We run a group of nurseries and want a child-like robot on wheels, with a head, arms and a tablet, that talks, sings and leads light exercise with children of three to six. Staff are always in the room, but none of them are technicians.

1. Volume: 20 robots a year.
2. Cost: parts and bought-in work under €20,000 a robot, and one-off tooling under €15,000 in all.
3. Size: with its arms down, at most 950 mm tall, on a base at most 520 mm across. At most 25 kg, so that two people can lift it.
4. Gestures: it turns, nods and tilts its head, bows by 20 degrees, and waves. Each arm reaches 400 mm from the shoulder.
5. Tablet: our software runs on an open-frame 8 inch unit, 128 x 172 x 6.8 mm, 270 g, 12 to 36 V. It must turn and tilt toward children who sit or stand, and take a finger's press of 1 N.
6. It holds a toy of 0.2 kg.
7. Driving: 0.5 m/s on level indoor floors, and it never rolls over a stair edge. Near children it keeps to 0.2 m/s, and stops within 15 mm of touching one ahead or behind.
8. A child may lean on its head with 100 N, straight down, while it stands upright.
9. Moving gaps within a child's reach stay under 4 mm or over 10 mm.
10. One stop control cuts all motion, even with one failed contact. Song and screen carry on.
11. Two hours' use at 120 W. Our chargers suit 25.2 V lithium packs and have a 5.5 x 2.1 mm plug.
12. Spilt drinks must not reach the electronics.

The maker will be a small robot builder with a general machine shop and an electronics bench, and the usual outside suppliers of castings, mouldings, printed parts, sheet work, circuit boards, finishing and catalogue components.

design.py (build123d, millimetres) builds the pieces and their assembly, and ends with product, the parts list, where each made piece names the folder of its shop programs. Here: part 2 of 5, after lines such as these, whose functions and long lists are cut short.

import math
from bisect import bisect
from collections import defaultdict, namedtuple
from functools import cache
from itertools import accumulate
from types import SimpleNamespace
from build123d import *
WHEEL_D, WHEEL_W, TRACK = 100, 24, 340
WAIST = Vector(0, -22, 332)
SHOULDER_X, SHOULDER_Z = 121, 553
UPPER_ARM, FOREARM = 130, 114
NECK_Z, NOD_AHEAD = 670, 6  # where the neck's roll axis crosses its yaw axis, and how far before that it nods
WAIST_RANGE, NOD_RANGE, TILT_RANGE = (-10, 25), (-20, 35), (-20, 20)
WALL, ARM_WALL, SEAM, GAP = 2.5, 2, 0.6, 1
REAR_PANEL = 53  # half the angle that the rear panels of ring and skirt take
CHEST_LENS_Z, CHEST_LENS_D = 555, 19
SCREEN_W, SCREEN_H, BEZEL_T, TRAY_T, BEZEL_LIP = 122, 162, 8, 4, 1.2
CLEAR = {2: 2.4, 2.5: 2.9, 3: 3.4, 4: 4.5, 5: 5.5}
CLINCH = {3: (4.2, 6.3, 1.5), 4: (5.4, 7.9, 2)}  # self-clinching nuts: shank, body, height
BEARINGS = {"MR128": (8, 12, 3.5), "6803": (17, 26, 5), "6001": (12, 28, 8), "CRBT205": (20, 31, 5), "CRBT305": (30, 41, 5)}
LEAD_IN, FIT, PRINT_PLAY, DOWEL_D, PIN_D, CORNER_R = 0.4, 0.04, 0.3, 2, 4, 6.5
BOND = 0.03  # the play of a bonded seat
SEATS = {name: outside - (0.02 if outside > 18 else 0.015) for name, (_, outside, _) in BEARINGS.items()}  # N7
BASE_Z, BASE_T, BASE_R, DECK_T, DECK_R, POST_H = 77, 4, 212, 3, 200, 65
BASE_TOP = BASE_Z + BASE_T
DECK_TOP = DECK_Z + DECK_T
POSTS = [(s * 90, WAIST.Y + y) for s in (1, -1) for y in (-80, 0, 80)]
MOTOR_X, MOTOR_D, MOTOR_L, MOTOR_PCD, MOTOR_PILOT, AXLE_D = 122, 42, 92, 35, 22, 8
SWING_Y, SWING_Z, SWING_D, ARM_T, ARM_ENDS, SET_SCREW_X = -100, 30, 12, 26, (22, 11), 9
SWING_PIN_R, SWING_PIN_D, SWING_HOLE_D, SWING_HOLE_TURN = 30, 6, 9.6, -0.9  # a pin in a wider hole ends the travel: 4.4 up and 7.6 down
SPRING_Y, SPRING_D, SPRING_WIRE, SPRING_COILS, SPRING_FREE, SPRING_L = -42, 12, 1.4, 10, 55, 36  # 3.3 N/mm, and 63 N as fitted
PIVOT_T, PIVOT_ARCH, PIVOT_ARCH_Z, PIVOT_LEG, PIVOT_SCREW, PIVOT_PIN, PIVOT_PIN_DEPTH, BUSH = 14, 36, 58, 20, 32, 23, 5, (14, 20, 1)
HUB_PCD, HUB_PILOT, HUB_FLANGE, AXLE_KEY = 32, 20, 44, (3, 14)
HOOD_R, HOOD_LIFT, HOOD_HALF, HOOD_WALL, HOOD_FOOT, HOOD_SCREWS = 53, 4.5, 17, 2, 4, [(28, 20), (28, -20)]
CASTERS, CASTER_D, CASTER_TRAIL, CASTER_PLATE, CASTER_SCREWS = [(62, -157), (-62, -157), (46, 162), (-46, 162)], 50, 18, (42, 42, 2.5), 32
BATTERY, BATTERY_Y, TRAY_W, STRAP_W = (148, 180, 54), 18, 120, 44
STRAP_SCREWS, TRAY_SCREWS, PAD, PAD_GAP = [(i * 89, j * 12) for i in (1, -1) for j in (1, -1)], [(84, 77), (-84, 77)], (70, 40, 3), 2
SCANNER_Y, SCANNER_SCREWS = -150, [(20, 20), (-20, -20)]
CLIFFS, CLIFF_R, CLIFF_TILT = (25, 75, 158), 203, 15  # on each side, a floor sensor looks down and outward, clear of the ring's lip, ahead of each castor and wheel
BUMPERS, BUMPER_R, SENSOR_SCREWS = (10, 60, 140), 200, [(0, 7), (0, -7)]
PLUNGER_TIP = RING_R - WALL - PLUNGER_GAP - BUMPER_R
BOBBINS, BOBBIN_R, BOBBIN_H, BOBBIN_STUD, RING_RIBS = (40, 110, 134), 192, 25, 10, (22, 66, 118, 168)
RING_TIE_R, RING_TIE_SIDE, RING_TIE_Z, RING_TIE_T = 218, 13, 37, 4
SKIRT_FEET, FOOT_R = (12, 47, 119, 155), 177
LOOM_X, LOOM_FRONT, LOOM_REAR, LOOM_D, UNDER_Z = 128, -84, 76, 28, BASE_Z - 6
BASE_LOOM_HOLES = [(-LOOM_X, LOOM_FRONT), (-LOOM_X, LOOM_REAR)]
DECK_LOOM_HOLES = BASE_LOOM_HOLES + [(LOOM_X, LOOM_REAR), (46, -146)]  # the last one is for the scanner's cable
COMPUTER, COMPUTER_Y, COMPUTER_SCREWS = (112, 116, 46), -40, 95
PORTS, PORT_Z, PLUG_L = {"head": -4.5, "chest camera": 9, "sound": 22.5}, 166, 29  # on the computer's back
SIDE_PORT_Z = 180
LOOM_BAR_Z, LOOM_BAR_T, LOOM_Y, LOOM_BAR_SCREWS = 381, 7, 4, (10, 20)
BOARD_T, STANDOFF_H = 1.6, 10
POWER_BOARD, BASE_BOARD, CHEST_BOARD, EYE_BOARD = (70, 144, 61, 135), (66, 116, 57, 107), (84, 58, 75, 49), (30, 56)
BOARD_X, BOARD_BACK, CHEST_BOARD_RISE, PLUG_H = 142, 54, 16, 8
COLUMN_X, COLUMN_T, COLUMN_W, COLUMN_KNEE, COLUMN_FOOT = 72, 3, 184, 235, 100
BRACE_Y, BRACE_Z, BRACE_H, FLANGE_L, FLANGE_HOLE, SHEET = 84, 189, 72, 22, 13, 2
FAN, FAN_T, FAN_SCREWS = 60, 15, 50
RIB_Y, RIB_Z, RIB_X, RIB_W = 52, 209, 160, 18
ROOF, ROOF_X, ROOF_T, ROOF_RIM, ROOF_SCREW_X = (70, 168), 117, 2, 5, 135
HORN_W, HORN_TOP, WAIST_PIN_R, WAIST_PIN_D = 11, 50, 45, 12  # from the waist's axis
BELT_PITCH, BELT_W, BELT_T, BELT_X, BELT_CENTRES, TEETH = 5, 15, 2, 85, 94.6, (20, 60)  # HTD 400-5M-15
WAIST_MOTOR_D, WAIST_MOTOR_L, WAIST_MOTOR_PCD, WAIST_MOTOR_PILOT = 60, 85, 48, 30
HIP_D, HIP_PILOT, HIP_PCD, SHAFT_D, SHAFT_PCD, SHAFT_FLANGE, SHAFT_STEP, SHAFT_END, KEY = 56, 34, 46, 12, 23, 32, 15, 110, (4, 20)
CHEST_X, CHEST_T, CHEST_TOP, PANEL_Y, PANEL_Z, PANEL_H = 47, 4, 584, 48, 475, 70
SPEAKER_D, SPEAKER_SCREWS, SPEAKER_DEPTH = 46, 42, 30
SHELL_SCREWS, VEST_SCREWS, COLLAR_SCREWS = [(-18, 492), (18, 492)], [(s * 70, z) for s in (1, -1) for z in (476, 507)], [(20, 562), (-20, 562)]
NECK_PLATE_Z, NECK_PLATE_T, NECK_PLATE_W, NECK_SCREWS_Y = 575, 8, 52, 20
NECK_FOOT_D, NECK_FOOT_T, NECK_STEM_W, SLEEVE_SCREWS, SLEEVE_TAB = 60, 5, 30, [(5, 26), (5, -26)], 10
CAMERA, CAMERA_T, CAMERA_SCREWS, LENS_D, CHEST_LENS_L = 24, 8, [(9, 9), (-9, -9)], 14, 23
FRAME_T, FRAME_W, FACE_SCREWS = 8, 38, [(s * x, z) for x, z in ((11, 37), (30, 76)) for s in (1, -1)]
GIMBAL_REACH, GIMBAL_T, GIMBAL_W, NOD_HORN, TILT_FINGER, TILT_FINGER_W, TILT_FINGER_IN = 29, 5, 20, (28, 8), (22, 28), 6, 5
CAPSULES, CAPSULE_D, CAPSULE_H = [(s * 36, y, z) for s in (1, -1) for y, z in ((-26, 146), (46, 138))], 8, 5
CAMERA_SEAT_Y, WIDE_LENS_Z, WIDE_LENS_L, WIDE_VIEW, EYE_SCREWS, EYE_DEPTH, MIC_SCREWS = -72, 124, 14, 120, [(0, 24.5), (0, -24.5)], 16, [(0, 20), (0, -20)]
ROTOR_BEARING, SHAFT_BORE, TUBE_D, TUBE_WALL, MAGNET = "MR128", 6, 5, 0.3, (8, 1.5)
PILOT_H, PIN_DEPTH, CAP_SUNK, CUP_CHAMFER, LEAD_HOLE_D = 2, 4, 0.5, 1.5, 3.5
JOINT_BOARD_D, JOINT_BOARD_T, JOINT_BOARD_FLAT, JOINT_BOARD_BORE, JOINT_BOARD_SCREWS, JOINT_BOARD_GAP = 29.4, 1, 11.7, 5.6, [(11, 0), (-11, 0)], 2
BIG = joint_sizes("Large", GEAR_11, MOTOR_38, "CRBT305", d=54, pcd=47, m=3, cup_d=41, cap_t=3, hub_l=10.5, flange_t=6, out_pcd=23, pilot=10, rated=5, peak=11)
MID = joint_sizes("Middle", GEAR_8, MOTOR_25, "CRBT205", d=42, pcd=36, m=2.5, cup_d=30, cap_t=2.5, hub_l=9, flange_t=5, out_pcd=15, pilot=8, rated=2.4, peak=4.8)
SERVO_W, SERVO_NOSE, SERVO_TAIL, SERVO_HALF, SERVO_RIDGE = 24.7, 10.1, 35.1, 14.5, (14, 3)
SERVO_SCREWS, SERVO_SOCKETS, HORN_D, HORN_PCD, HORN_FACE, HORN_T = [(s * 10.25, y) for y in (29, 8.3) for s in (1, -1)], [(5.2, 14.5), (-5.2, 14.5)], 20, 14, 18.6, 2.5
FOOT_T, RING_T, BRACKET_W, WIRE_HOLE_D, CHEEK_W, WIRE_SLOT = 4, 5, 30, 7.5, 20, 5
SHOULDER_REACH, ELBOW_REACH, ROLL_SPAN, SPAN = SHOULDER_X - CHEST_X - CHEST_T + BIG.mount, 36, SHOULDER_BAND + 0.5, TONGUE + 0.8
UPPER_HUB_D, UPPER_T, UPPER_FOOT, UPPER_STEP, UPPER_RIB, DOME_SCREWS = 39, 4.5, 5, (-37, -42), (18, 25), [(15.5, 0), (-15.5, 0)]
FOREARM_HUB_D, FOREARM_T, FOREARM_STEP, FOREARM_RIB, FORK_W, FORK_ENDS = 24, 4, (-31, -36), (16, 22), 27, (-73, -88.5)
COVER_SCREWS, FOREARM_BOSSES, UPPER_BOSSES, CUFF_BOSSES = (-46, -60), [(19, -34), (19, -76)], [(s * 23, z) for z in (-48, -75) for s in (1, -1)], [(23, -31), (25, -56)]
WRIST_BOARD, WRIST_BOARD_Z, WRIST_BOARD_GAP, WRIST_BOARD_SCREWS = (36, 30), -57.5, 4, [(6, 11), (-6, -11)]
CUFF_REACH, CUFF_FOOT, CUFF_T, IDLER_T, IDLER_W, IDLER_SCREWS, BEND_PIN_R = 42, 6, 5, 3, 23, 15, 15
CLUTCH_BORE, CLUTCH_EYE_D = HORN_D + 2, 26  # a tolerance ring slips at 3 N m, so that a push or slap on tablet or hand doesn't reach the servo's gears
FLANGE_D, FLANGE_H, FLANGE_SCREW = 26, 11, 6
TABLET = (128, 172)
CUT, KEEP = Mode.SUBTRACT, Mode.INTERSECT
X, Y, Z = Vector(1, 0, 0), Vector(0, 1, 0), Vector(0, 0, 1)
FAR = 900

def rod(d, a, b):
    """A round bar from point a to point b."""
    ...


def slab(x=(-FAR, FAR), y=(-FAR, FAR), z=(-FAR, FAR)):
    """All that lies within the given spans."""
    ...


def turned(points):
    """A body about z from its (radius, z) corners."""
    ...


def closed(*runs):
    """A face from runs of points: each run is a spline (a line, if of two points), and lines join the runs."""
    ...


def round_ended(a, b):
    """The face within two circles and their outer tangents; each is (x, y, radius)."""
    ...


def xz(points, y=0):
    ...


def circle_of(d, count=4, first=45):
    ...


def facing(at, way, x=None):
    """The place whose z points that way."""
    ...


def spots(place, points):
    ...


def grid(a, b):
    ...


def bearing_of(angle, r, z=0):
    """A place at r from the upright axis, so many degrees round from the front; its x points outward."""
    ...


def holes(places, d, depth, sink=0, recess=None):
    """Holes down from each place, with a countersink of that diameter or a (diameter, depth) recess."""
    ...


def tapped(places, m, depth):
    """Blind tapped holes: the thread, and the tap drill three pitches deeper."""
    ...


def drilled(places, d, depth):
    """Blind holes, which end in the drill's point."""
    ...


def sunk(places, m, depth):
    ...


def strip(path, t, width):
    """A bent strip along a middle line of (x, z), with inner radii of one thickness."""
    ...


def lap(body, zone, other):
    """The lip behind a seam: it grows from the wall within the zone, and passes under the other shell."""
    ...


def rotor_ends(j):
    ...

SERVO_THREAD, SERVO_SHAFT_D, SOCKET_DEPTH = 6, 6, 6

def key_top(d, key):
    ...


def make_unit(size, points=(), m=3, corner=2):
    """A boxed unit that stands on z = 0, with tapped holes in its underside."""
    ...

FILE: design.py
def make_bumper_switch():
    with BuildPart() as switch:  # its plunger opens the contact at 1 and goes in by 12, but is drawn fixed
        add(make_unit((20, 24, 10), SENSOR_SCREWS))
        add(rod(5, (10, 0, 5), (PLUNGER_TIP, 0, 5)))
    return switch.part


def make_bobbin():
    return turned([(0, 7), (2, 7), (2, 0), (7.5, 0), (7.5, BOBBIN_H), (2, BOBBIN_H), (2, BOBBIN_H + BOBBIN_STUD), (0, BOBBIN_H + BOBBIN_STUD)])


def make_computer():
    with BuildPart() as computer:
        add(make_unit(COMPUTER, grid(COMPUTER_SCREWS, COMPUTER_SCREWS), corner=8))
        add([slab((x - 2.5, x + 2.5), z=(COMPUTER[2] - 8, FAR)) for x in range(-44, 45, 8)], mode=CUT)
        ports = [facing((x, COMPUTER[1] / 2, PORT_Z - DECK_TOP), Y) for x in PORTS.values()]
        ports += [facing(way * size / 2 + Z * (SIDE_PORT_Z - DECK_TOP), way, Z.cross(way)) for way, size in ((X, COMPUTER[0]), (-X, COMPUTER[0]), (-Y, COMPUTER[1]))]
        add([port * slab((-3, 3), (-6.5, 6.5), (-5, 0)) for port in ports], mode=CUT)
    return computer.part


def make_fan():
    with BuildPart() as fan:  # the rotor is drawn fixed
        add(make_unit((FAN, FAN, FAN_T), corner=4))
        holes(spots(Pos(0, 0, FAN_T), grid(FAN_SCREWS, FAN_SCREWS)), CLEAR[3], FAN_T)
        holes([Pos(0, 0, FAN_T)], FAN - 4, FAN_T)
        add(rod(24, Z * 0, Z * (FAN_T - 1)))
        add([Rot(0, 0, a) * slab((0, FAN / 2 - 1), (-1.5, 1.5), (0, 2)) for a in (0, 90, 180, 270)])
        add([Rot(0, 0, 360 * k / 7) * Pos(0, 0, 8) * Rot(35, 0, 0) * slab((9, FAN / 2 - 4), (-7, 7), (-0.5, 0.5)) for k in range(7)])
    return fan.part


def pulley_r(teeth):
    return teeth * BELT_PITCH / math.pi / 2 - 0.57


PULLEY_HUB, PULLEY_SET = 24, 19


def make_pulley(teeth):
    """An HTD 5M pulley; z = 0 is the belt's inner edge. Only the pinion has flanges, so a slack belt comes off through the hatch."""
    r = pulley_r(teeth)
    with BuildPart() as pulley:
        with BuildSketch():
            Circle(r)
            with PolarLocations(r - 0.6, teeth):
                Circle(1.5, mode=CUT)
        extrude(amount=BELT_W)
        add(rod(PULLEY_HUB, Z * BELT_W, Z * (SHAFT_END - BELT_X)))
        if teeth == TEETH[0]:
            add([rod(2 * r + 4, Z * -1, Z * 0), rod(2 * r + 4, Z * BELT_W, Z * (BELT_W + 1))])
        add(rod(SHAFT_D, Z * -1, Z * 40), mode=CUT)
        add(rod(4, (0, 0, PULLEY_SET), (0, -PULLEY_HUB, PULLEY_SET)), mode=CUT)
        add(slab((-KEY[0] / 2, KEY[0] / 2), (0, key_top(SHAFT_D, KEY) + 0.2)), mode=CUT)
    return pulley.part


def make_belt():
    # Its back only: the teeth lie in the pulleys' grooves
    lean = math.asin((pulley_r(TEETH[1]) - pulley_r(TEETH[0])) / BELT_CENTRES)

    def loop(more):
        ends = [(Vector(0, y), pulley_r(teeth) + more, way) for y, teeth, way in ((0, TEETH[1], 1), (-BELT_CENTRES, TEETH[0], -1))]
        arcs = [[c + Vector(way * r * math.cos(lean), -r * math.sin(lean)), c + Y * way * r, c + Vector(-way * r * math.cos(lean), -r * math.sin(lean))] for c, r, way in ends]
        return Wire([Edge.make_three_point_arc(*arcs[0]), Edge.make_line(arcs[0][2], arcs[1][0]), Edge.make_three_point_arc(*arcs[1]), Edge.make_line(arcs[1][2], arcs[0][0])])

    return Solid.extrude(Pos(0, 0, 0.2) * Face(loop(BELT_T), [loop(0)]), Z * (BELT_W - 0.4))


def make_key():
    with BuildPart() as key:
        with BuildSketch():
            SlotOverall(KEY[1], KEY[0])
        extrude(amount=KEY[0])
    return key.part


def make_stop_button():
    return turned([(0, -32), (7.5, -32), (7.5, -12), (8, -12), (8, 0), (11, 0), (11, 5), (7, 5), (7, 11), (15, 11), (15, 17), (11, 20), (0, 21)])  # its head is drawn fixed


def make_rocker():
    with BuildPart() as rocker:
        add([slab((-9.5, 9.5), (-6.35, 6.35), (-11, 0)), slab((-10.5, 10.5), (-7.5, 7.5), (0, 2)), slab((-3.9, 3.9), (-2.4, 2.4), (-17.1, -11))])
        add(Solid.extrude(closed(*([p] for p in xz([(-8.3, 2), (8.3, 2), (8.3, 5.1), (-8.3, 3.1)], -5))), Y * 10))
    return rocker.part


def make_jack():
    return turned([(0, -13), (3.25, -13), (3.25, -8), (4, -8), (4, 0), (5, 0), (5, 2), (2.8, 2), (2.8, -7), (1, -7), (1, 0), (0, 0)])


def make_speaker():
    with BuildPart() as speaker:
        add(make_unit((SPEAKER_SCREWS + 10, SPEAKER_SCREWS + 10, 2), corner=5))
        add(turned([(0, -22), (14, -22), (14, -11), (SPEAKER_D / 2 - 1, -2), (SPEAKER_D / 2 - 1, 0), (0, 0)]))
        add(turned([(0, -4), (7, -6), (20, 2), (0, 2)]), mode=CUT)
        holes(spots(Pos(0, 0, 2), grid(SPEAKER_SCREWS, SPEAKER_SCREWS)), CLEAR[3], 2)
    return speaker.part


def make_camera(barrel_length):
    """It looks along z from the front face of its body."""
    with BuildPart() as camera:
        add(Pos(0, 0, -CAMERA_T) * make_unit((CAMERA, CAMERA, CAMERA_T)))
        add(turned([(0, 0), (LENS_D / 2, 0), (LENS_D / 2, barrel_length), (5, barrel_length), (4, barrel_length - 1.5), (0, barrel_length - 0.5)]))
        holes(spots(Pos(), CAMERA_SCREWS), CLEAR[2], CAMERA_T)
    return camera.part


def make_microphones():
    """The array's board; its hub also takes the head's two cameras."""
    with BuildPart() as array:
        add([rod(60, Z * 0, Z * 3), slab((-8, 8), (-8, 8), (3, 6))])
        holes(spots(Pos(0, 0, 3), MIC_SCREWS), CLEAR[2.5], 3)
    return array.part


def make_capsule():
    """A microphone in its rubber boot, which seals it to its own port. It hears along z."""
    r = CAPSULE_D / 2
    return turned([(0, -CAPSULE_H), (r, -CAPSULE_H), (r, -LEAD_IN), (r - LEAD_IN, 0), (1, 0), (1, -1), (0, -1)])


def make_tablet():
    return make_unit((*TABLET, BEZEL_T - BEZEL_LIP), corner=3)


# ---------------------------------------------------------------- plates and bent sheet


def mirrored(angles):
    return [s * a for a in angles for s in (1, -1)]


def flat_at(places):
    return [(p.position.X, p.position.Y) for p in places]


def round_holes(points, d):
    with Locations(*points):
        Circle(d / 2, mode=CUT)


def wheel_frame(s):
    """Its z runs outward along the axle from the gear motor's face, and its y is up."""
    return facing((s * MOTOR_X, 0, WHEEL_D / 2), X * s, Y * s)


def board_frame(board, s):
    return Pos(s * BOARD_X, BOARD_BACK - board[1] / 2)


def board_places(board, s):
    return spots(board_frame(board, s), grid(*board[2:]))


def pivot_places(off, z):
    """On the legs of the two pivot blocks."""
    return [Pos(s * PIVOT_X, LOOM_FRONT + way * off, z) for s in (1, -1) for way in (1, -1)]


ARM_X, PIVOT_X = MOTOR_X + ARM_T / 2, MOTOR_X - 0.1 - BUSH[2] - PIVOT_T / 2
CASTER_HOLES = [p for x, y in CASTERS for p in spots(Pos(x, y), grid(CASTER_SCREWS, CASTER_SCREWS))]
SPRING_SEATS = [(s * ARM_X, SPRING_Y) for s in (1, -1)]
HOODS = [Rot(0, 0, turn) * Pos(TRACK / 2, 0, BASE_TOP) for turn in (0, 180)]
SENSOR_PLACES = [p for angles, r in ((CLIFFS, CLIFF_R), (BUMPERS, BUMPER_R)) for a in mirrored(angles) for p in spots(bearing_of(a, r), SENSOR_SCREWS)]
COMPUTER_HOLES = [(x, COMPUTER_Y + y) for x, y in grid(COMPUTER_SCREWS, COMPUTER_SCREWS)]


def make_base_plate():
    with BuildPart() as plate:
        with BuildSketch():
            Circle(BASE_R)
            with Locations((TRACK / 2, 0), (-TRACK / 2, 0)):
                RectangleRounded(WHEEL_W + 14, WHEEL_D + 6, 6, mode=CUT)
            with Locations((0, BATTERY_Y + 35)):
                RectangleRounded(110, 70, 12, mode=CUT)
            round_holes(flat_at(pivot_places(PIVOT_PIN, 0)), PIN_D + 0.1)
            round_holes(POSTS + flat_at(pivot_places(PIVOT_SCREW, 0)), CLEAR[5])
            round_holes(SPRING_SEATS, 5)
            round_holes([(x, BATTERY_Y + y) for x, y in STRAP_SCREWS] + flat_at(CASTER_HOLES + [p for hood in HOODS for p in spots(hood, HOOD_SCREWS)]), 4)
            round_holes([(x, SCANNER_Y + y) for x, y in SCANNER_SCREWS], 3.6)
            round_holes([(x, BATTERY_Y + y) for x, y in TRAY_SCREWS] + flat_at(bearing_of(a, BOBBIN_R) for a in mirrored(BOBBINS)), CLEAR[4])
            round_holes(flat_at(bearing_of(a, FOOT_R) for a in mirrored(SKIRT_FEET)) + [(x, y) for x, y in COMPUTER_HOLES if y < 0], 11)  # for the driver
            round_holes(BASE_LOOM_HOLES, LOOM_D)
        extrude(amount=BASE_T)
        sunk([Pos(0, 0, BASE_T) * p for p in SENSOR_PLACES], 3, BASE_T)
    return plate.part


def make_deck():
    with BuildPart() as deck:
        with BuildSketch():
            Circle(DECK_R)
            round_holes([(0, SCANNER_Y)], 44)
            round_holes(POSTS, CLEAR[5])
            round_holes(COMPUTER_HOLES, CLEAR[3])
            round_holes(flat_at(board_places(POWER_BOARD, 1) + board_places(BASE_BOARD, -1)), CLINCH[3][0])
            round_holes(flat_at(bearing_of(a, FOOT_R) for a in mirrored(SKIRT_FEET)), CLEAR[3])
            round_holes(DECK_LOOM_HOLES, LOOM_D)
        extrude(amount=DECK_T)
    return deck.part


TRAY_X = BATTERY[1] / 2 + 1.5 * SHEET
TRAY_PATH = [(-TRAY_X, 20), (-TRAY_X, SHEET / 2), (TRAY_X, SHEET / 2), (TRAY_X, 20)]


def make_battery_tray():
    """A drawer, which slides out to the rear. Its x lies along the battery."""
    across, along = TRAY_SCREWS[0]
    with BuildPart() as tray:
        add(strip(TRAY_PATH, SHEET, TRAY_W))
        with BuildSketch():
            with Locations((along, 0)):
                RectangleRounded(18, 2 * across + 18, 3)
        extrude(amount=SHEET)
        holes(spots(Pos(0, 0, SHEET), [(y, x) for x, y in TRAY_SCREWS]), CLINCH[4][0], SHEET)
    return tray.part


STRAP_X, STRAP_TOP = BATTERY[0] / 2 + 1.5 * SHEET, BATTERY[2] + PAD_GAP + 1.5 * SHEET
STRAP_PATH = [(-STRAP_X - 21, SHEET / 2), (-STRAP_X, SHEET / 2), (-STRAP_X, STRAP_TOP), (STRAP_X, STRAP_TOP), (STRAP_X, SHEET / 2), (STRAP_X + 21, SHEET / 2)]


def make_battery_strap():
    with BuildPart() as strap:
        add(strip(STRAP_PATH, SHEET, STRAP_W))
        holes(spots(Pos(0, 0, SHEET), STRAP_SCREWS), CLEAR[4], SHEET)
        holes([Pos(x, y - BATTERY_Y, STRAP_TOP + SHEET / 2) for x, y in COMPUTER_HOLES if y > 0], 9, SHEET)  # for the driver
    return strap.part


COLUMN_PATH = [(COLUMN_FOOT, DECK_TOP + COLUMN_T / 2), (COLUMN_X + COLUMN_T / 2, DECK_TOP + COLUMN_T / 2), (COLUMN_X + COLUMN_T / 2, WAIST.Z + HORN_TOP)]
BRACE_SCREWS = [(s * (BRACE_Y - FLANGE_HOLE), BRACE_Z + z) for s in (1, -1) for z in (22, -22)]
RIB_SCREWS = [(s * RIB_Y, RIB_Z - FLANGE_HOLE) for s in (1, -1)]


def make_column_plate():
    """Its y counts from the waist's axis. The slot at the top lets the shaft drop in, and the horns beside it stop the waist."""
    side = facing((COLUMN_X + COLUMN_T, 0, 0), X)
    motor_z, top = WAIST.Z - BELT_CENTRES, COLUMN_PATH[-1][1]
    horn = WAIST_PIN_R * math.sin(math.radians(WAIST_RANGE[1] - WAIST_RANGE[0]) / 2) + WAIST_PIN_D / 2
    with BuildPart() as plate:
        add(strip(COLUMN_PATH, COLUMN_T, COLUMN_W))
        with BuildSketch(Plane.YZ.offset(COLUMN_X)) as cuts:
            for s in (1, -1):
                Polygon((s * COLUMN_W / 2, COLUMN_KNEE), (s * (horn + HORN_W), top), (s * COLUMN_W, top + 1), (s * COLUMN_W, COLUMN_KNEE), align=None)
            with Locations((0, top)):
                RectangleRounded(2 * horn, 32, 3)
            with Locations((0, WAIST.Z + HIP_D / 2)):
                Rectangle(SHAFT_STEP + 2, HIP_D)
            with Locations((0, motor_z)):
                SlotCenterToCenter(3, WAIST_MOTOR_PILOT + 0.3, rotation=90)
                with Locations(*circle_of(WAIST_MOTOR_PCD)):
                    SlotCenterToCenter(3, CLEAR[4], rotation=90)  # to tension the belt
            with Locations((0, 184)):
                SlotOverall(60, 26)
        extrude(cuts.sketch, COLUMN_T, dir=X, mode=CUT)
        holes([side * Pos(0, WAIST.Z)], HIP_PILOT, COLUMN_T)
        holes(spots(side * Pos(0, WAIST.Z), circle_of(HIP_PCD)) + spots(side, RIB_SCREWS), CLINCH[4][0], COLUMN_T)
        holes(spots(side, BRACE_SCREWS), CLEAR[4], COLUMN_T)
        holes([Pos(x, y - WAIST.Y, DECK_TOP + COLUMN_T) for x, y in POSTS if x > 0], CLEAR[5], COLUMN_T)
    return plate.part


def channel_path(half):
    x = half - SHEET / 2
    return [(-x, FLANGE_L), (-x, SHEET / 2), (x, SHEET / 2), (x, FLANGE_L)]


def flange_places(half, pitch):
    """On the inner faces of a channel's flanges."""
    return [facing((s * (half - SHEET), y, FLANGE_HOLE), X * -s) for s in (1, -1) for y in (pitch / 2, -pitch / 2)]


def make_column_brace():
    with BuildPart() as brace:
        add(strip(channel_path(COLUMN_X), SHEET, BRACE_H))
        holes(flange_places(COLUMN_X, 44), CLINCH[4][0], SHEET)
        holes([Pos(0, 0, SHEET)], FAN - 6, SHEET)
        holes(spots(Pos(0, 0, SHEET), grid(FAN_SCREWS, FAN_SCREWS)), CLINCH[3][0], SHEET)
        holes(spots(Pos(0, 0, SHEET), [(48, 0), (-48, 0)]), 20, SHEET)
    return brace.part


RIB_IN, RIB_OUT = COLUMN_X + COLUMN_T + SHEET / 2, RIB_X - SHEET / 2
RIB_PATH = [(RIB_IN, 1 - FLANGE_L), (RIB_IN, 0), (RIB_OUT, 0), (RIB_OUT, FLANGE_L - 1)]


def make_skirt_rib():
    with BuildPart() as rib:
        add(strip(RIB_PATH, SHEET, RIB_W))
        holes([facing((RIB_IN + SHEET / 2, 0, -FLANGE_HOLE), X)], CLEAR[4], SHEET)
        holes([facing((RIB_X, 0, FLANGE_HOLE), X)], CLINCH[4][0], SHEET)
        holes([Pos(ROOF_SCREW_X, 0, SHEET / 2)], CLINCH[3][0], SHEET)
    return rib.part


PANEL_SCREWS = [(s * (PANEL_Y - FLANGE_HOLE), PANEL_Z + z) for s in (1, -1) for z in (23, -23)]
NECK_SCREWS = [(s * NECK_SCREWS_Y, NECK_PLATE_Z + NECK_PLATE_T / 2) for s in (1, -1)]
WAIST_PIN = tuple(WAIST + (Z * WAIST_PIN_R).rotate(Axis.X, -sum(WAIST_RANGE) / 2))[1:]


def make_chest_plate():
    """Its x and y are the robot's y and z."""
    with BuildPart() as plate:
        with BuildSketch() as outline:
            Polygon((WAIST.Y - 22, WAIST.Z - 22), (WAIST.Y + 22, WAIST.Z - 22), (PANEL_Y, PANEL_Z - 45), (PANEL_Y, PANEL_Z + 50), (27, CHEST_TOP), (-27, CHEST_TOP),
                    (-PANEL_Y, PANEL_Z + 50), (-PANEL_Y, PANEL_Z - 45), align=None)
            fillet(outline.vertices().sort_by(Axis.Y)[:2], 16)
            with Locations((-6, 412)):
                SlotOverall(44, 32, rotation=76, mode=CUT)
            with Locations((0, 464)):
                Circle(15, mode=CUT)
            round_holes([(WAIST.Y, WAIST.Z)], SHAFT_STEP)
            round_holes([(WAIST.Y + x, WAIST.Z + y) for x, y in circle_of(SHAFT_PCD)], CLEAR[4])
            round_holes([WAIST_PIN], 5.1)
            round_holes(PANEL_SCREWS + NECK_SCREWS + [(y, LOOM_BAR_Z) for y in LOOM_BAR_SCREWS] + [(x, SHOULDER_Z + y) for x, y in circle_of(BIG.pcd)], CLEAR[3])
            round_holes(SHELL_SCREWS, 3)
            round_holes([(0, SHOULDER_Z)], BIG.cup_d)
        extrude(amount=CHEST_T)
    return plate.part


def make_chest_panel():
    """Its y is up; the tongue carries the chest's board and camera."""
    top, lens = Pos(0, 0, SHEET), CHEST_LENS_Z - PANEL_Z
    with BuildPart() as panel:
        add(strip(channel_path(CHEST_X), SHEET, PANEL_H))
        with BuildSketch():
            with Locations((0, lens / 2 + 7)):
                RectangleRounded(CAMERA + 4, lens + 14, 3)
            with Locations((0, CHEST_BOARD_RISE)):
                RectangleRounded(CHEST_BOARD[0], CHEST_BOARD[1] + 4, 3)
        extrude(amount=SHEET)
        holes(flange_places(CHEST_X, 46) + spots(top * Pos(0, CHEST_BOARD_RISE), grid(*CHEST_BOARD[2:])), CLINCH[3][0], SHEET)
        holes([top], SPEAKER_D, SHEET)
        holes(spots(top, grid(SPEAKER_SCREWS, SPEAKER_SCREWS)), CLEAR[3], SHEET)
        holes(spots(top * Pos(0, lens), grid(18, 18)), 2, SHEET)
        holes([top * Pos(0, lens)], 10, SHEET)
    return panel.part


# ---------------------------------------------------------------- turned pieces

C = LEAD_IN
HUB_FACE = TRACK / 2 - WHEEL_W / 2 - MOTOR_X
JOURNAL = {name: (bore - BOND) / 2 for name, (bore, *_) in BEARINGS.items()}
WHEEL_HUB_OUTSIDE = [(JOURNAL["6803"] - C, 4), (JOURNAL["6803"], 4 + C), (JOURNAL["6803"], ARM_T), (9.75, ARM_T), (9.75, HUB_FACE - 6), (HUB_FLANGE / 2 - C, HUB_FACE - 6), (HUB_FLANGE / 2, HUB_FACE - 6 + C),
                     (HUB_FLANGE / 2, HUB_FACE - C), (HUB_FLANGE / 2 - C, HUB_FACE), (HUB_PILOT / 2 - FIT / 2, HUB_FACE), (HUB_PILOT / 2 - FIT / 2, HUB_FACE + 6 - C), (HUB_PILOT / 2 - FIT / 2 - C, HUB_FACE + 6)]
WHEEL_HUB_INSIDE = [(AXLE_D / 2 + C, 4), (AXLE_D / 2, 4 + C), (AXLE_D / 2, ARM_T), (6, ARM_T), (6, HUB_FACE + 6)]
HUB_KEYWAY = key_top(AXLE_D, AXLE_KEY) + 0.2


def lathed(outside, inside):
    return turned(outside + inside[::-1])


def make_wheel_hub():
    with BuildPart() as hub:
        add(lathed(WHEEL_HUB_OUTSIDE, WHEEL_HUB_INSIDE))
        holes(spots(Pos(0, 0, HUB_FACE), circle_of(HUB_PCD)), 4, 6)
        holes([facing((0, -9, SET_SCREW_X), -Y)], 4, 9)
        add(slab((0, HUB_KEYWAY), (-AXLE_KEY[0] / 2, AXLE_KEY[0] / 2)), mode=CUT)  # DIN 6885, 3 x 3
    return hub.part


HIP_L = 10
HIP_OUTSIDE = [(HIP_PILOT / 2 - 0.1 - C, 0), (HIP_PILOT / 2 - 0.1, C), (HIP_PILOT / 2 - 0.1, COLUMN_T), (HIP_D / 2 - C, COLUMN_T), (HIP_D / 2, COLUMN_T + C), (HIP_D / 2, HIP_L - C), (HIP_D / 2 - C, HIP_L)]
HIP_INSIDE = [(SEATS["6001"] / 2 + C, 0), (SEATS["6001"] / 2, C), (SEATS["6001"] / 2, 8), (12, 8), (12, HIP_L)]


def make_waist_housing():
    with BuildPart() as housing:
        add(lathed(HIP_OUTSIDE, HIP_INSIDE))
        holes(spots(Pos(0, 0, HIP_L), circle_of(HIP_PCD)), CLEAR[4], HIP_L)
    return housing.part


def shaft_half(end):
    step, r = SHAFT_STEP / 2 - FIT / 2, SHAFT_D / 2
    return [(9, CHEST_X - 17), (SHAFT_FLANGE / 2, CHEST_X - 10), (SHAFT_FLANGE / 2, CHEST_X), (step, CHEST_X), (step, COLUMN_X - C), (step - C, COLUMN_X), (r, COLUMN_X), (r, end - C), (r - C, end)]


SHAFT_OUTSIDE = [(r, -z) for r, z in shaft_half(COLUMN_X + 9)[::-1]] + shaft_half(SHAFT_END)
KEY_Z, KEY_DEPTH = BELT_X + KEY[1] / 2, 2.5


def make_waist_shaft():
    with BuildPart() as shaft:
        add(lathed(SHAFT_OUTSIDE, [(0, SHAFT_OUTSIDE[0][1]), (0, SHAFT_END)]))
        for end in (Pos(0, 0, CHEST_X), Rot(180, 0, 0) * Pos(0, 0, CHEST_X)):
            tapped(spots(end, circle_of(SHAFT_PCD)), 4, 6)
        with BuildSketch(Plane((0, SHAFT_D / 2 - KEY_DEPTH, KEY_Z), x_dir=Z, z_dir=Y)):
            SlotOverall(KEY[1], KEY[0])  # DIN 6885 A 4 x 4 x 20
        extrude(amount=KEY[0], mode=CUT)
    return shaft.part


def bar_outside(d, low, high):
    r = d / 2
    return [(r - C, low), (r, low + C), (r, high - C), (r - C, high)]


SWING_L = 2 * (MOTOR_X + ARM_T)
SWING_OUTSIDE = bar_outside(SWING_D - BOND, -SWING_L / 2, SWING_L / 2)


def make_swing_shaft():
    """It is pinned to both arms, so that the wheels rise and fall together and keep the robot from leaning."""
    with BuildPart() as shaft:
        add(lathed(SWING_OUTSIDE, [(0, -SWING_L / 2), (0, SWING_L / 2)]))
        holes([facing((0, SWING_D / 2, s * ARM_X), Y) for s in (1, -1)], PIN_D, SWING_D)
    return shaft.part


# The pieces of a joint are drawn in its frame. Each profile is the outside and the inside, as lathed takes them.
EDGE, ROTOR_SHOULDER = 0.2, 4.6


def hub_profile(j):
    journal, pilot, seat, low = JOURNAL[j.roller], (j.pilot - FIT) / 2, (j.gear.boss_d + FIT / 2) / 2, -j.hub_l
    collar = BEARINGS[j.roller][0] / 2 + 1.5
    return ([(collar - EDGE, low), (collar, low + EDGE), (collar, j.shoulder), (journal, j.shoulder), (journal, -C), (journal - C, 0), (pilot, 0), (pilot, PILOT_H - C), (pilot - C, PILOT_H)],
            [(seat + C, low), (seat, low + C), (seat, j.boss), (TUBE_D / 2, j.boss), (TUBE_D / 2, PILOT_H)])


def make_joint_hub(j):
    """The roller bearing is bonded on it, against the collar, which keeps it captive."""
    g = j.gear
    with BuildPart() as hub:
        add(lathed(*hub_profile(j)))
        tapped(spots(Pos(), circle_of(j.out_pcd)), j.m, 2 * j.m + 1)
        tapped(spots(Pos(0, 0, j.boss) * Rot(180, 0, 0), circle_of(g.boss_pcd, 6, 30)), g.boss_m, 2.1 * g.boss_m)
        drilled([Pos(j.out_pcd / 2, 0)], DOWEL_D, PIN_DEPTH)
    return hub.part


def cap_profile(j):
    seat, low = BEARINGS[j.roller][1] / 2 + FIT, j.race - 0.5
    return bar_outside(j.d, low, -CAP_SUNK), [(seat + EDGE, low), (seat, low + EDGE), (seat, j.race), (seat - 1.5, j.race), (seat - 1.5, -CAP_SUNK)]


def make_joint_cap(j):
    """Four tie screws draw it on to the roller bearing's outer ring, and so close the whole joint."""
    with BuildPart() as cap:
        add(lathed(*cap_profile(j)))
        sunk(spots(Pos(0, 0, -CAP_SUNK), circle_of(j.pcd, 4, 0)), j.gear.m, j.cap_t + 0.5)
    return cap.part


def gear_housing_profile(j):
    g, top = j.gear, j.race - 0.6
    spline, roller, room, relief = (g.d + FIT / 2) / 2, (BEARINGS[j.roller][1] + FIT / 2) / 2, g.pcd / 2 - g.m + 0.25, -j.hub_l - 0.5
    outside = [(g.d / 2 + 1.75 - EDGE, j.split), (g.d / 2 + 1.75, j.split + EDGE), (g.d / 2 + 1.75, top - EDGE), (g.d / 2 + 1.75 - EDGE, top)]
    return outside, [(spline + C, j.split), (spline, j.split + C), (spline, j.spline), (room, j.spline), (room, relief), (roller - 1.75, relief), (roller - 1.75, j.shoulder), (roller, j.shoulder), (roller, top - C), (roller + C, top)]


def make_gear_housing(j):
    with BuildPart() as housing:
        add(lathed(*gear_housing_profile(j)))
        tapped(spots(Pos(0, 0, j.spline) * Rot(180, 0, 0), circle_of(j.gear.pcd)), j.gear.m, 6.5)
    return housing.part


def bearing_plate_profile(j):
    g, seat, lip = j.gear, SEATS[ROTOR_BEARING] / 2, j.stator + BEARINGS[ROTOR_BEARING][2]
    rim, under, relief = (g.d - FIT / 2) / 2, j.plate - g.m, g.cup_d / 2 + 0.1
    return ([(seat + 1.5 - EDGE, j.stator), (seat + 1.5, j.stator + EDGE), (seat + 1.5, under), (rim - EDGE, under), (rim, under + EDGE), (rim, j.plate - EDGE), (rim - EDGE, j.plate)],
            [(seat + C, j.stator), (seat, j.stator + C), (seat, lip), (seat - 0.75, lip), (seat - 0.75, j.plate - 0.4), (relief, j.plate - 0.4), (relief, j.plate)])


def make_bearing_plate(j):
    """It is screwed on with the circular spline. It holds the bearing that locates the rotor, keeps the grease off the motor, and centres the motor's housing."""
    with BuildPart() as plate:
        add(lathed(*bearing_plate_profile(j)))
        holes(spots(Pos(0, 0, j.plate), circle_of(j.gear.pcd)), j.gear.m + 0.2, j.gear.m)
    return plate.part


def motor_housing_profile(j):
    cup, seat, stator, pilot = (j.cup_d - FIT) / 2, SEATS[ROTOR_BEARING] / 2, (j.motor.d + FIT) / 2, (j.gear.d + FIT / 2) / 2
    return ([(cup - CUP_CHAMFER, j.back), (cup, j.back + CUP_CHAMFER), (cup, j.mount), *bar_outside(j.d, j.mount, j.split)],
            [(seat + C, j.back), (seat, j.back + C), (seat, j.floor), (stator, j.floor), (stator, j.stator - C), (stator + C, j.stator), (pilot, j.stator), (pilot, j.split - EDGE), (pilot + EDGE, j.split)])


def make_motor_housing(j):
    """The stator is bonded in, with its leads through the floor."""
    flange, floor = Pos(0, 0, j.split), Pos(0, 0, j.floor)
    with BuildPart() as housing:
        add(lathed(*motor_housing_profile(j)))
        holes(spots(flange, circle_of(j.pcd)), j.m, j.flange_t)
        holes(spots(flange, circle_of(j.pcd, 4, 0)), j.gear.m, j.flange_t)
        holes(spots(floor, JOINT_BOARD_SCREWS), 2, j.floor - j.back)
        holes([floor * Pos(*j.lead)], LEAD_HOLE_D, j.floor - j.back)
    return housing.part

def rotor_shaft_profile(j):
    (low, high), journal, seat = rotor_ends(j), JOURNAL[ROTOR_BEARING], (j.motor.rotor_bore - BOND) / 2
    return ([(journal - EDGE, j.back), (journal, j.back + EDGE), (journal, j.floor + 0.2), (ROTOR_SHOULDER, j.floor + 0.2), (ROTOR_SHOULDER, low), (seat - C, low), (seat, low + C), (seat, high), (seat + 0.7, high),
             (seat + 0.7, high + 1), (ROTOR_SHOULDER, high + 1), (ROTOR_SHOULDER, j.stator), (journal, j.stator), (journal, j.spline - EDGE), (journal - EDGE, j.spline)],
            [(SHAFT_BORE / 2, j.back), (SHAFT_BORE / 2, j.spline)])


def make_rotor_shaft(j):
    """Rotor and wave generator are bonded on, as their makers ask; they carry 0.2 N m at most."""
    with BuildPart() as shaft:
        add(lathed(*rotor_shaft_profile(j)))
    return shaft.part


def bore_inside(d, length):
    return [(d / 2 + C, 0), (d / 2, C), (d / 2, length)]


CLUTCH_HUB_L = SPAN + CUFF_T - HORN_FACE
CLUTCH_HUB = bar_outside(HORN_D, 0, CLUTCH_HUB_L), bore_inside(SERVO_SHAFT_D, CLUTCH_HUB_L)


def make_clutch_hub():
    """It is screwed to the wrist servo's horn, and the tolerance ring grips it."""
    with BuildPart() as hub:
        add(lathed(*CLUTCH_HUB))
        holes(spots(Pos(0, 0, CLUTCH_HUB_L), circle_of(HORN_PCD)), CLEAR[3], CLUTCH_HUB_L)
    return hub.part


WRIST_FLANGE = bar_outside(FLANGE_D, 0, FLANGE_H), bore_inside(MID.pilot, FLANGE_H)


def flange_sides(r):
    return [facing(way * r + Z * FLANGE_SCREW, way) for way in (X, -X, -Y)]


def make_wrist_flange():
    """The hand or the tablet's post slips over it, and is held by screws from the sides."""
    top = Pos(0, 0, FLANGE_H)
    with BuildPart() as flange:
        add(lathed(*WRIST_FLANGE))
        sunk(spots(top, circle_of(MID.out_pcd)), MID.m, FLANGE_H)
        holes([top * Pos(0, MID.out_pcd / 2)], DOWEL_D + 0.1, FLANGE_H)
        holes(flange_sides(FLANGE_D / 2), 3, FLANGE_D / 2 - 1)
    return flange.part


# ---------------------------------------------------------------- milled pieces


def output_holes(face, j, depth):
    """For a joint's output that lies against this face; the dowel is on its x."""
    holes([face], j.pilot, depth, sink=j.pilot + 2 * LEAD_IN)
    holes(spots(face, circle_of(j.out_pcd)), CLEAR[j.m], depth)
    holes([face * Pos(j.out_pcd / 2, 0)], DOWEL_D + 0.1, depth)


def mount_holes(face, j, depth):
    """For a joint's flange that lies against this face."""
    holes([face], j.cup_d, depth, sink=j.cup_d + 2 * LEAD_IN)
    holes(spots(face, circle_of(j.pcd)), CLEAR[j.m], depth)


def blend(outline, radius=CORNER_R):
    """Rounds a sketch's inside corners, as the end mill leaves them."""
    face = outline.sketch_local.face()
    fillet([v for v in outline.vertices() if sum(face.is_inside(Vector(v) + Vector(p)) for p in circle_of(0.4, 24, 1)) > 12], radius)


def swing_pin(turn=0):
    """The stop pin of the wheels' frame, as (y, z)."""
    way = Vector(-SWING_Y, WHEEL_D / 2 - SWING_Z).normalized().rotate(Axis.Z, turn) * SWING_PIN_R
    return SWING_Y + way.X, SWING_Z + way.Y


SWING_PLAY = 2 * math.degrees(math.asin((SWING_HOLE_D - SWING_PIN_D) / 4 / SWING_PIN_R))
SWING_RANGE, SWING_PIN_DEPTH, SPRING_SEAT_D = (round(SWING_HOLE_TURN - SWING_PLAY, 2), round(SWING_HOLE_TURN + SWING_PLAY, 2)), 12, SPRING_D + 2


def make_swing_arm(s):
    """Its z runs outward from the gear motor's face, and its y is up. s: the side of the robot."""
    inner, outer, pivot = Rot(0, 180, 0), Pos(0, 0, ARM_T), (s * SWING_Y, SWING_Z - WHEEL_D / 2)
    pin_y, pin_z = swing_pin()
    with BuildPart() as arm:
        with BuildSketch():
            add(round_ended((0, 0, ARM_ENDS[0]), (*pivot, ARM_ENDS[1])))
        extrude(amount=ARM_T)
        holes([inner], MOTOR_PILOT, ARM_T, sink=MOTOR_PILOT + 2 * LEAD_IN)
        holes([outer], SEATS["6803"], 2 * BEARINGS["6803"][2], sink=SEATS["6803"] + 2 * LEAD_IN)
        holes(spots(outer, circle_of(MOTOR_PCD)), CLEAR[3], ARM_T, recess=(6, 3.2))
        holes([Pos(*pivot) * inner], SWING_D, ARM_T, sink=SWING_D + 2 * LEAD_IN)
        drilled([Pos(s * pin_y, pin_z - WHEEL_D / 2) * inner], SWING_PIN_D, SWING_PIN_DEPTH)
        holes([facing((pivot[0], 0, ARM_T / 2), Y)], PIN_D, WHEEL_D)
        holes([facing((s * SPRING_Y, BASE_Z - WHEEL_D / 2, ARM_T / 2), Y)], SPRING_SEAT_D, SPRING_L)
        holes([facing((0, 0, SET_SCREW_X), Y)], 6, WHEEL_D)  # for the set screw's key
    return arm.part


def make_pivot_block():
    """Its x and y are the robot's y and z. The cables under the base plate pass between its legs."""
    half, (hole_y, hole_z), top = PIVOT_ARCH / 2 + PIVOT_LEG, swing_pin(SWING_HOLE_TURN), Pos(0, 0, PIVOT_T)
    with BuildPart() as block:
        with BuildSketch() as outline:
            Polygon((LOOM_FRONT - half, BASE_Z), (LOOM_FRONT - half, PIVOT_ARCH_Z), (SWING_Y - 10, SWING_Z - 11), (SWING_Y + 8, SWING_Z - 11), (hole_y + 8, hole_z - 7),
                    (LOOM_FRONT + half, PIVOT_ARCH_Z), (LOOM_FRONT + half, BASE_Z), align=None)
            fillet(outline.vertices().sort_by(Axis.Y)[:5], 10)
            with Locations((LOOM_FRONT, BASE_Z)):
                RectangleRounded(PIVOT_ARCH, 2 * (BASE_Z - PIVOT_ARCH_Z), CORNER_R, mode=CUT)
        extrude(amount=PIVOT_T)
        holes([top * Pos(SWING_Y, SWING_Z)], BUSH[0], PIVOT_T)
        holes([top * Pos(hole_y, hole_z)], SWING_HOLE_D, PIVOT_T)
        tapped([facing((LOOM_FRONT + way * PIVOT_SCREW, BASE_Z, PIVOT_T / 2), Y) for way in (1, -1)], 5, 10)
        drilled([facing((LOOM_FRONT + way * PIVOT_PIN, BASE_Z, PIVOT_T / 2), Y) for way in (1, -1)], PIN_D, PIVOT_PIN_DEPTH)
    return block.part


def make_neck_plate():
    with BuildPart() as plate:
        with BuildSketch():
            RectangleRounded(2 * CHEST_X, NECK_PLATE_W, 2)
            with Locations((29, 0), (-29, 0)):
                RectangleRounded(16, 26, 6, mode=CUT)
        extrude(amount=NECK_PLATE_T)
        mount_holes(Pos(0, 0, NECK_PLATE_T), MID, NECK_PLATE_T)
        tapped([facing((s * CHEST_X, y, NECK_PLATE_T / 2), X * s) for s in (1, -1) for y, _ in NECK_SCREWS], 3, 7.5)
    return plate.part


def wire_hole(j):
    """In a bracket's ring: the lead passes over the joint's flange, through this hole, and along the cup to its socket."""
    return 0, j.cup_d / 2 + 1.75 + WIRE_HOLE_D / 2


def cover_screws(j):
    return [(s * j.pcd / 2, 0) for s in (1, -1)]


def make_bracket(j, reach, span):
    """The joint's flange lies on z = 0; the foot stands on the ring's +y side, and reaches past the middle of the joint."""
    middle = -j.mount - span
    with BuildPart() as bracket:
        with BuildSketch() as outline:
            Circle(j.d / 2)
            with Locations((0, reach / 2)):
                Rectangle(BRACKET_W, reach)
            blend(outline)
        extrude(amount=-RING_T)
        add(slab((-BRACKET_W / 2, BRACKET_W / 2), (reach - FOOT_T, reach), (0, middle + j.out_pcd / 2 + 3.5)))
        chamfer(bracket.edges().filter_by(Axis.Y).group_by(Axis.Z)[-1], 5)
        mount_holes(Pos(), j, RING_T)
        holes([Pos(*wire_hole(j))], WIRE_HOLE_D, RING_T)
        holes(spots(Pos(), cover_screws(j)), 2.5, RING_T)
        output_holes(facing((0, reach, middle), Y, Z), j, FOOT_T)
    return bracket.part


def make_shoulder_bracket():
    return make_bracket(BIG, SHOULDER_REACH, ROLL_SPAN)


def make_elbow_bracket():
    return make_bracket(MID, ELBOW_REACH, SPAN)


NECK_BASE = NECK_PLATE_Z + NECK_PLATE_T
NECK_OUTPUT = NECK_BASE - MID.mount
NECK_REACH = NECK_Z - NECK_OUTPUT


def make_neck_bracket():
    """A bracket whose x points ahead. The gimbal link meets one of its two horns at each end of the nod; the neck's sleeve hangs under its foot."""
    foot, (length, height), top = facing((-NOD_AHEAD, NECK_REACH, -MID.mount - SPAN), Y, Z), NOD_HORN, NECK_REACH - NECK_FOOT_T
    horns = [Rot(0, 0, -end) * Pos(length / 2, math.copysign(GIMBAL_W + height, -end) / 2) for end in NOD_RANGE]
    with BuildPart() as bracket:
        with BuildSketch() as outline:
            Circle(MID.d / 2)
            with Locations(*horns):
                Rectangle(length, height)
            chin = (horns[0] * Pos(length / 2, height / 2)).position
            Polygon((0, 0), (chin.X, chin.Y), (NECK_STEM_W / 2 - NOD_AHEAD, top), (-NECK_STEM_W / 2 - NOD_AHEAD, top), (-NECK_STEM_W / 2, 0), align=None)
            with Locations((-NOD_AHEAD, top + NECK_FOOT_T / 2)):
                Rectangle(NECK_FOOT_D, NECK_FOOT_T)
            blend(outline, 3)
        extrude(amount=-RING_T)
        add(slab((-NOD_AHEAD - NECK_FOOT_D / 2, NECK_FOOT_D / 2 - NOD_AHEAD), (top, NECK_REACH), (0, foot.position.Z + 11)))
        add(slab(y=(top, FAR)) - foot * rod(NECK_FOOT_D - 0.2, Z * -FAR, Z * FAR), mode=CUT)
        mount_holes(Pos(), MID, RING_T)
        holes([Pos(*wire_hole(MID))], WIRE_HOLE_D, RING_T)
        output_holes(foot, MID, NECK_FOOT_T)
        holes(spots(foot, [(s * x, y) for x, y in SLEEVE_SCREWS for s in (1, -1)]), CLEAR[3], NECK_FOOT_T)
    return bracket.part


def foot_outline(y, width, low, high):
    """A link's foot: the round of the joint that it carries, run out to the faces of its cheeks."""
    with BuildSketch(Plane.XZ.offset(-y)) as foot:
        Circle(MID.d / 2)
        for s, end in ((1, high), (-1, low)):
            if s * end > MID.d / 2:
                corner = Vector(width / 2, end)
                touch = corner.normalized().rotate(Axis.Z, -s * math.degrees(math.acos(MID.d / 2 / corner.length))) * (MID.d / 2)
                Polygon(*[(0, 0), (touch.X, touch.Y), (corner.X, end), (-corner.X, end), (-touch.X, touch.Y)][::s], align=None)
    return foot.sketch.face()


UPPER_REACH, UPPER_SLOT = UPPER_ARM - ELBOW_REACH + MID.mount, (-15, -49)


def make_upper_link():
    """The roll axis is z, with the cheek on +z; the foot lies toward -y. Below the shoulder's cap the cheek steps in, and the wires lie in its slot."""
    outer, (inside, outside) = ROLL_SPAN + UPPER_T, UPPER_RIB
    with BuildPart() as link:
        with BuildSketch(Plane.XY.offset(inside)) as outline:
            Circle(UPPER_HUB_D / 2)
            with Locations((0, -UPPER_REACH / 2)):
                Rectangle(CHEEK_W, UPPER_REACH)
            with Locations((0, UPPER_FOOT / 2 - UPPER_REACH)):
                Rectangle(MID.d, UPPER_FOOT)
            blend(outline)
            with Locations((0, sum(UPPER_SLOT) / 2)):
                SlotOverall(UPPER_SLOT[0] - UPPER_SLOT[1], WIRE_SLOT, rotation=90, mode=CUT)
        extrude(amount=outer - inside)
        add([slab(y=(UPPER_STEP[0], FAR), z=(-FAR, ROLL_SPAN)), slab(y=(-FAR, UPPER_STEP[1]), z=(outside, FAR))], mode=CUT)
        add(slab((-MID.d / 2, MID.d / 2), (-UPPER_REACH, UPPER_FOOT - UPPER_REACH), (-MID.d / 2, inside)))
        add(slab(y=(-FAR, UPPER_FOOT + CORNER_R - UPPER_REACH)) - Solid.extrude(foot_outline(-UPPER_REACH, CHEEK_W, 0, outside), Y * UPPER_REACH), mode=CUT)
        output_holes(facing(Z * ROLL_SPAN, -Z, Y), BIG, UPPER_T)
        mount_holes(facing(Y * -UPPER_REACH, -Y), MID, UPPER_FOOT)
        holes(spots(Pos(0, 0, outer), DOME_SCREWS), 2.5, UPPER_T)
    return link.part


FOREARM_SLOT, SERVO_END, FORK_HALF = (-10, -40), SERVO_TAIL - FOREARM, SERVO_HALF + SERVO_RIDGE[1]


def make_forearm_link():
    """The elbow's axis is z, and the wrist lies toward -y. The wires lie in its slot, and its fork holds the wrist's servo by the tail."""
    outer, (inside, outside), (root, tip) = SPAN + FOREARM_T, FOREARM_RIB, FORK_ENDS
    with BuildPart() as link:
        with BuildSketch(Plane.XY.offset(inside)) as outline:
            Circle(FOREARM_HUB_D / 2)
            with Locations((0, SERVO_END / 2)):
                Rectangle(CHEEK_W, -SERVO_END)
            blend(outline)
            with Locations((0, sum(FOREARM_SLOT) / 2)):
                SlotOverall(FOREARM_SLOT[0] - FOREARM_SLOT[1], WIRE_SLOT, rotation=90, mode=CUT)
        extrude(amount=outer - inside)
        add([slab(y=(FOREARM_STEP[0], FAR), z=(-FAR, SPAN)), slab(y=(-FAR, FOREARM_STEP[1]), z=(outside, FAR))], mode=CUT)
        add(slab((-CHEEK_W / 2, CHEEK_W / 2), (SERVO_END, root), (-FORK_HALF, inside)))
        with BuildSketch(Plane.XY.offset(-FORK_HALF)):
            Polygon((CHEEK_W / 2, root), (-CHEEK_W / 2, root), (-FORK_W / 2, SERVO_END), (-FORK_W / 2, tip), (FORK_W / 2, tip), (FORK_W / 2, SERVO_END), align=None)
        extrude(amount=2 * FORK_HALF)
        add([slab(y=(-FAR, SERVO_END), z=(-SERVO_HALF - FIT, SERVO_HALF + FIT)), slab((-SERVO_RIDGE[0] / 2 - 0.3, SERVO_RIDGE[0] / 2 + 0.3), (-FAR, SERVO_END))], mode=CUT)
        output_holes(facing(Z * SPAN, -Z, Y), MID, FOREARM_T)
        holes(spots(Pos(0, -FOREARM, FORK_HALF), SERVO_SCREWS[:2]), CLEAR[2], 2 * FORK_HALF)
        holes([Pos(0, y, outside) for y in COVER_SCREWS] + [Pos(-x, WRIST_BOARD_Z + y, outside) for x, y in WRIST_BOARD_SCREWS], 2.5, outside - inside)
    return link.part


CUFF_FOOT_Y = CUFF_FOOT / 2 - CUFF_REACH
IDLER_HOLES = [(s * IDLER_SCREWS / 2, CUFF_FOOT_Y) for s in (1, -1)]


def make_cuff_link():
    """The wrist's axis is z, and the foot lies toward -y; the idler is screwed to its far end. The eye takes the clutch, and the pin below it ends the bend."""
    outer = SPAN + CUFF_T
    with BuildPart() as link:
        with BuildSketch(Plane.XY.offset(SPAN)) as outline:
            Circle(CLUTCH_EYE_D / 2)
            with Locations((0, -CUFF_REACH / 2)):
                Rectangle(CHEEK_W, CUFF_REACH)
            with Locations((0, CUFF_FOOT_Y)):
                Rectangle(MID.d, CUFF_FOOT)
            blend(outline, 5.5)
        extrude(amount=CUFF_T)
        add(slab((-MID.d / 2, MID.d / 2), (-CUFF_REACH, CUFF_FOOT - CUFF_REACH), (-SPAN, SPAN)))
        add(slab(y=(-FAR, CUFF_FOOT + CORNER_R - CUFF_REACH)) - Solid.extrude(foot_outline(-CUFF_REACH, CHEEK_W, -outer, outer), Y * CUFF_REACH), mode=CUT)
        holes([facing(Z * SPAN, -Z)], CLUTCH_BORE, CUFF_T, sink=CLUTCH_BORE + 2 * LEAD_IN)
        holes([Pos(0, -BEND_PIN_R, outer)], PIN_D, CUFF_T)
        mount_holes(facing(Y * -CUFF_REACH, -Y), MID, CUFF_FOOT)
        holes([facing((x, y, -SPAN), -Z) for x, y in IDLER_HOLES], 2.5, 10)
        tapped([Pos(0, CUFF_FOOT_Y, outer)], 2.5, 6)
    return link.part


IDLER_WIRES_Y, IDLER_WIRES_D, IDLER_STEP = -25, 11, MID.d / 2 - SPAN + 0.2  # its end is stepped, to pass the twist joint's flange


def make_wrist_idler():
    """The far cheek of the wrist's fork, on the servo's free horn. Its inner face is z = 0; the wires cross the axis outside it, and come back in through the hole."""
    top = Pos(0, 0, IDLER_T)
    with BuildPart() as cheek:
        with BuildSketch():
            Circle(IDLER_W / 2)
            with Locations((0, -(CUFF_REACH + 1) / 2)):
                Rectangle(IDLER_W, CUFF_REACH + 1)
        extrude(amount=IDLER_T)
        add(rod(HORN_D, Z * 0, Z * (HORN_FACE - SPAN)))
        add(slab(y=(-FAR, -CUFF_REACH), z=(0, IDLER_STEP)), mode=CUT)
        holes([top], SERVO_SHAFT_D, SPAN)
        holes([top * Pos(0, IDLER_WIRES_Y)], IDLER_WIRES_D, IDLER_T)
        sunk(spots(top, circle_of(HORN_PCD)), 3, SPAN)
        sunk(spots(top, IDLER_HOLES), 2.5, IDLER_T)
    return cheek.part


GIMBAL_TONGUE = (SPAN + MID.mount - RING_T, SPAN + MID.mount + 2)


def make_gimbal_link():
    """The pitch axis is z, x is down, and the foot lies ahead, toward -y. The foot's tongue meets the neck bracket's horns, and its finger reaches into the head frame's window."""
    (low, high), foot, half = TILT_FINGER, (-GIMBAL_REACH, GIMBAL_T - GIMBAL_REACH), GIMBAL_W / 2
    with BuildPart() as link:
        with BuildSketch(Plane.XY.offset(SPAN)) as outline:
            Circle(FOREARM_HUB_D / 2)
            with Locations((0, -GIMBAL_REACH / 2)):
                Rectangle(GIMBAL_W, GIMBAL_REACH)
            with Locations(((half - high) / 2, sum(foot) / 2)):
                Rectangle(half + high, GIMBAL_T)
            blend(outline)
        extrude(amount=GIMBAL_T)
        add([slab((-high, half), foot, (GIMBAL_TONGUE[1], SPAN)), slab((-half, half), foot, GIMBAL_TONGUE)])
        with BuildSketch():
            Polygon((-high, foot[1]), (-high, foot[0] + MID.mount - TILT_FINGER_IN), (-low, foot[0] + MID.mount - TILT_FINGER_IN), (-low, foot[0]), (0, foot[0]), (0, foot[1]), align=None)
        extrude(amount=TILT_FINGER_W / 2, both=True)
        output_holes(facing(Z * SPAN, -Z, Y), MID, GIMBAL_T)
        output_holes(facing(Y * foot[0], -Y, Z), MID, GIMBAL_T)
    return link.part


def make_head_frame():
    """The roll joint's flange lies on z = 0, and y is up. The flanks of its window end the tilt."""
    (low, high), (_, waist), (half, top) = TILT_FINGER, FACE_SCREWS[0], FACE_SCREWS[2]
    flanks = [[tuple(Vector(math.copysign(TILT_FINGER_W / 2, end), r).rotate(Axis.Z, -end))[:2] for r in (low - 2.5, high + 2.5)] for end in TILT_RANGE]
    with BuildPart() as frame:
        with BuildSketch() as outline:
            Circle(MID.d / 2)
            Polygon((-FRAME_W / 2, 0), (FRAME_W / 2, 0), (FRAME_W / 2, waist + 3), (8, waist + 14), (8, top), (-8, top), (-8, waist + 14), (-FRAME_W / 2, waist + 3), align=None)
            with Locations((0, top)):
                SlotCenterToCenter(2 * half, 10)
            blend(outline)
        extrude(amount=-FRAME_T)
        with BuildSketch() as window:
            Polygon(*flanks[1], (0, high + 3), *flanks[0][::-1], (0, low - 1.5), align=None)
            fillet(window.vertices(), 2.2)
        extrude(amount=-FRAME_T, mode=CUT)
        mount_holes(Pos(), MID, FRAME_T)
        holes(spots(Pos(), FACE_SCREWS), CLEAR[3], FRAME_T)
    return frame.part


# ---------------------------------------------------------------- boards


def make_board(sizes, screws=None, hole=3.2):
    with BuildPart() as board:
        with BuildSketch():
            RectangleRounded(sizes[0], sizes[1], 3)
            round_holes(screws or grid(*sizes[2:]), hole)
        extrude(amount=BOARD_T)
    return board.part


def make_power_board():
    return make_board(POWER_BOARD)


def make_base_board():
    return make_board(BASE_BOARD)


def make_chest_board():
    return make_board(CHEST_BOARD)


def make_eye_board():
    return make_board(EYE_BOARD, EYE_SCREWS, 2.2)


def make_wrist_board():
    return make_board(WRIST_BOARD, WRIST_BOARD_SCREWS, 2.7)


def make_joint_board():
    """It passes through a bracket's bore with its joint. The cable tube ends in its middle."""
    with BuildPart() as board:
        with BuildSketch():
            Circle(JOINT_BOARD_D / 2)
            with Locations((0, JOINT_BOARD_FLAT)):
                Rectangle(JOINT_BOARD_D, JOINT_BOARD_D, align=(Align.CENTER, Align.MIN), mode=CUT)
            round_holes([(0, 0)], JOINT_BOARD_BORE)
            round_holes(JOINT_BOARD_SCREWS, 2.2)
        extrude(amount=JOINT_BOARD_T)
    return board.part


# ---------------------------------------------------------------- shells of base and body


def sector(first, last, gap=SEAM / 2):
    """The room between two seams, which stand so many degrees round from the front."""
    return (Rot(0, 0, first) * slab(x=(gap, FAR))) & (Rot(0, 0, last) * slab(x=(-FAR, -gap)))


PANEL_ANGLES = {"left": (0, 180 - REAR_PANEL), "right": (REAR_PANEL - 180, 0), "rear": (180 - REAR_PANEL, 180 + REAR_PANEL)}


def within(panel, angles):
    first, last = PANEL_ANGLES[panel]
    return [a for a in mirrored(angles) if first < (a % 360 if panel == "rear" else a) < last]


def panel_laps(body, panel, z, front=SEAM):
    """Both side panels have a lip under the rear panel, and the left one also under the right."""
    seams = {"left": [(0, -1, front), (180 - REAR_PANEL, 1, SEAM)], "right": [(REAR_PANEL - 180, -1, SEAM)], "rear": []}[panel]
    return [lap(body, Rot(0, 0, a) * slab((-8 * way, 6 * way), (-FAR, 0), z), Rot(0, 0, a) * slab((-way * (seam + SEAM) / 2, way * 20), (-FAR, 0))) for a, way, seam in seams]


def ring_ties():
    """For each seam: the panel that has the tab, the one that has the boss, the seam's place, and the side of the seam on which the screw stands."""
    seams = (("left", "right", 0, -1), ("left", "rear", 180 - REAR_PANEL, 1), ("right", "rear", REAR_PANEL - 180, -1))
    return [(tab, boss, bearing_of(a, RING_TIE_R, RING_TIE_Z), way * RING_TIE_SIDE) for tab, boss, a, way in seams]
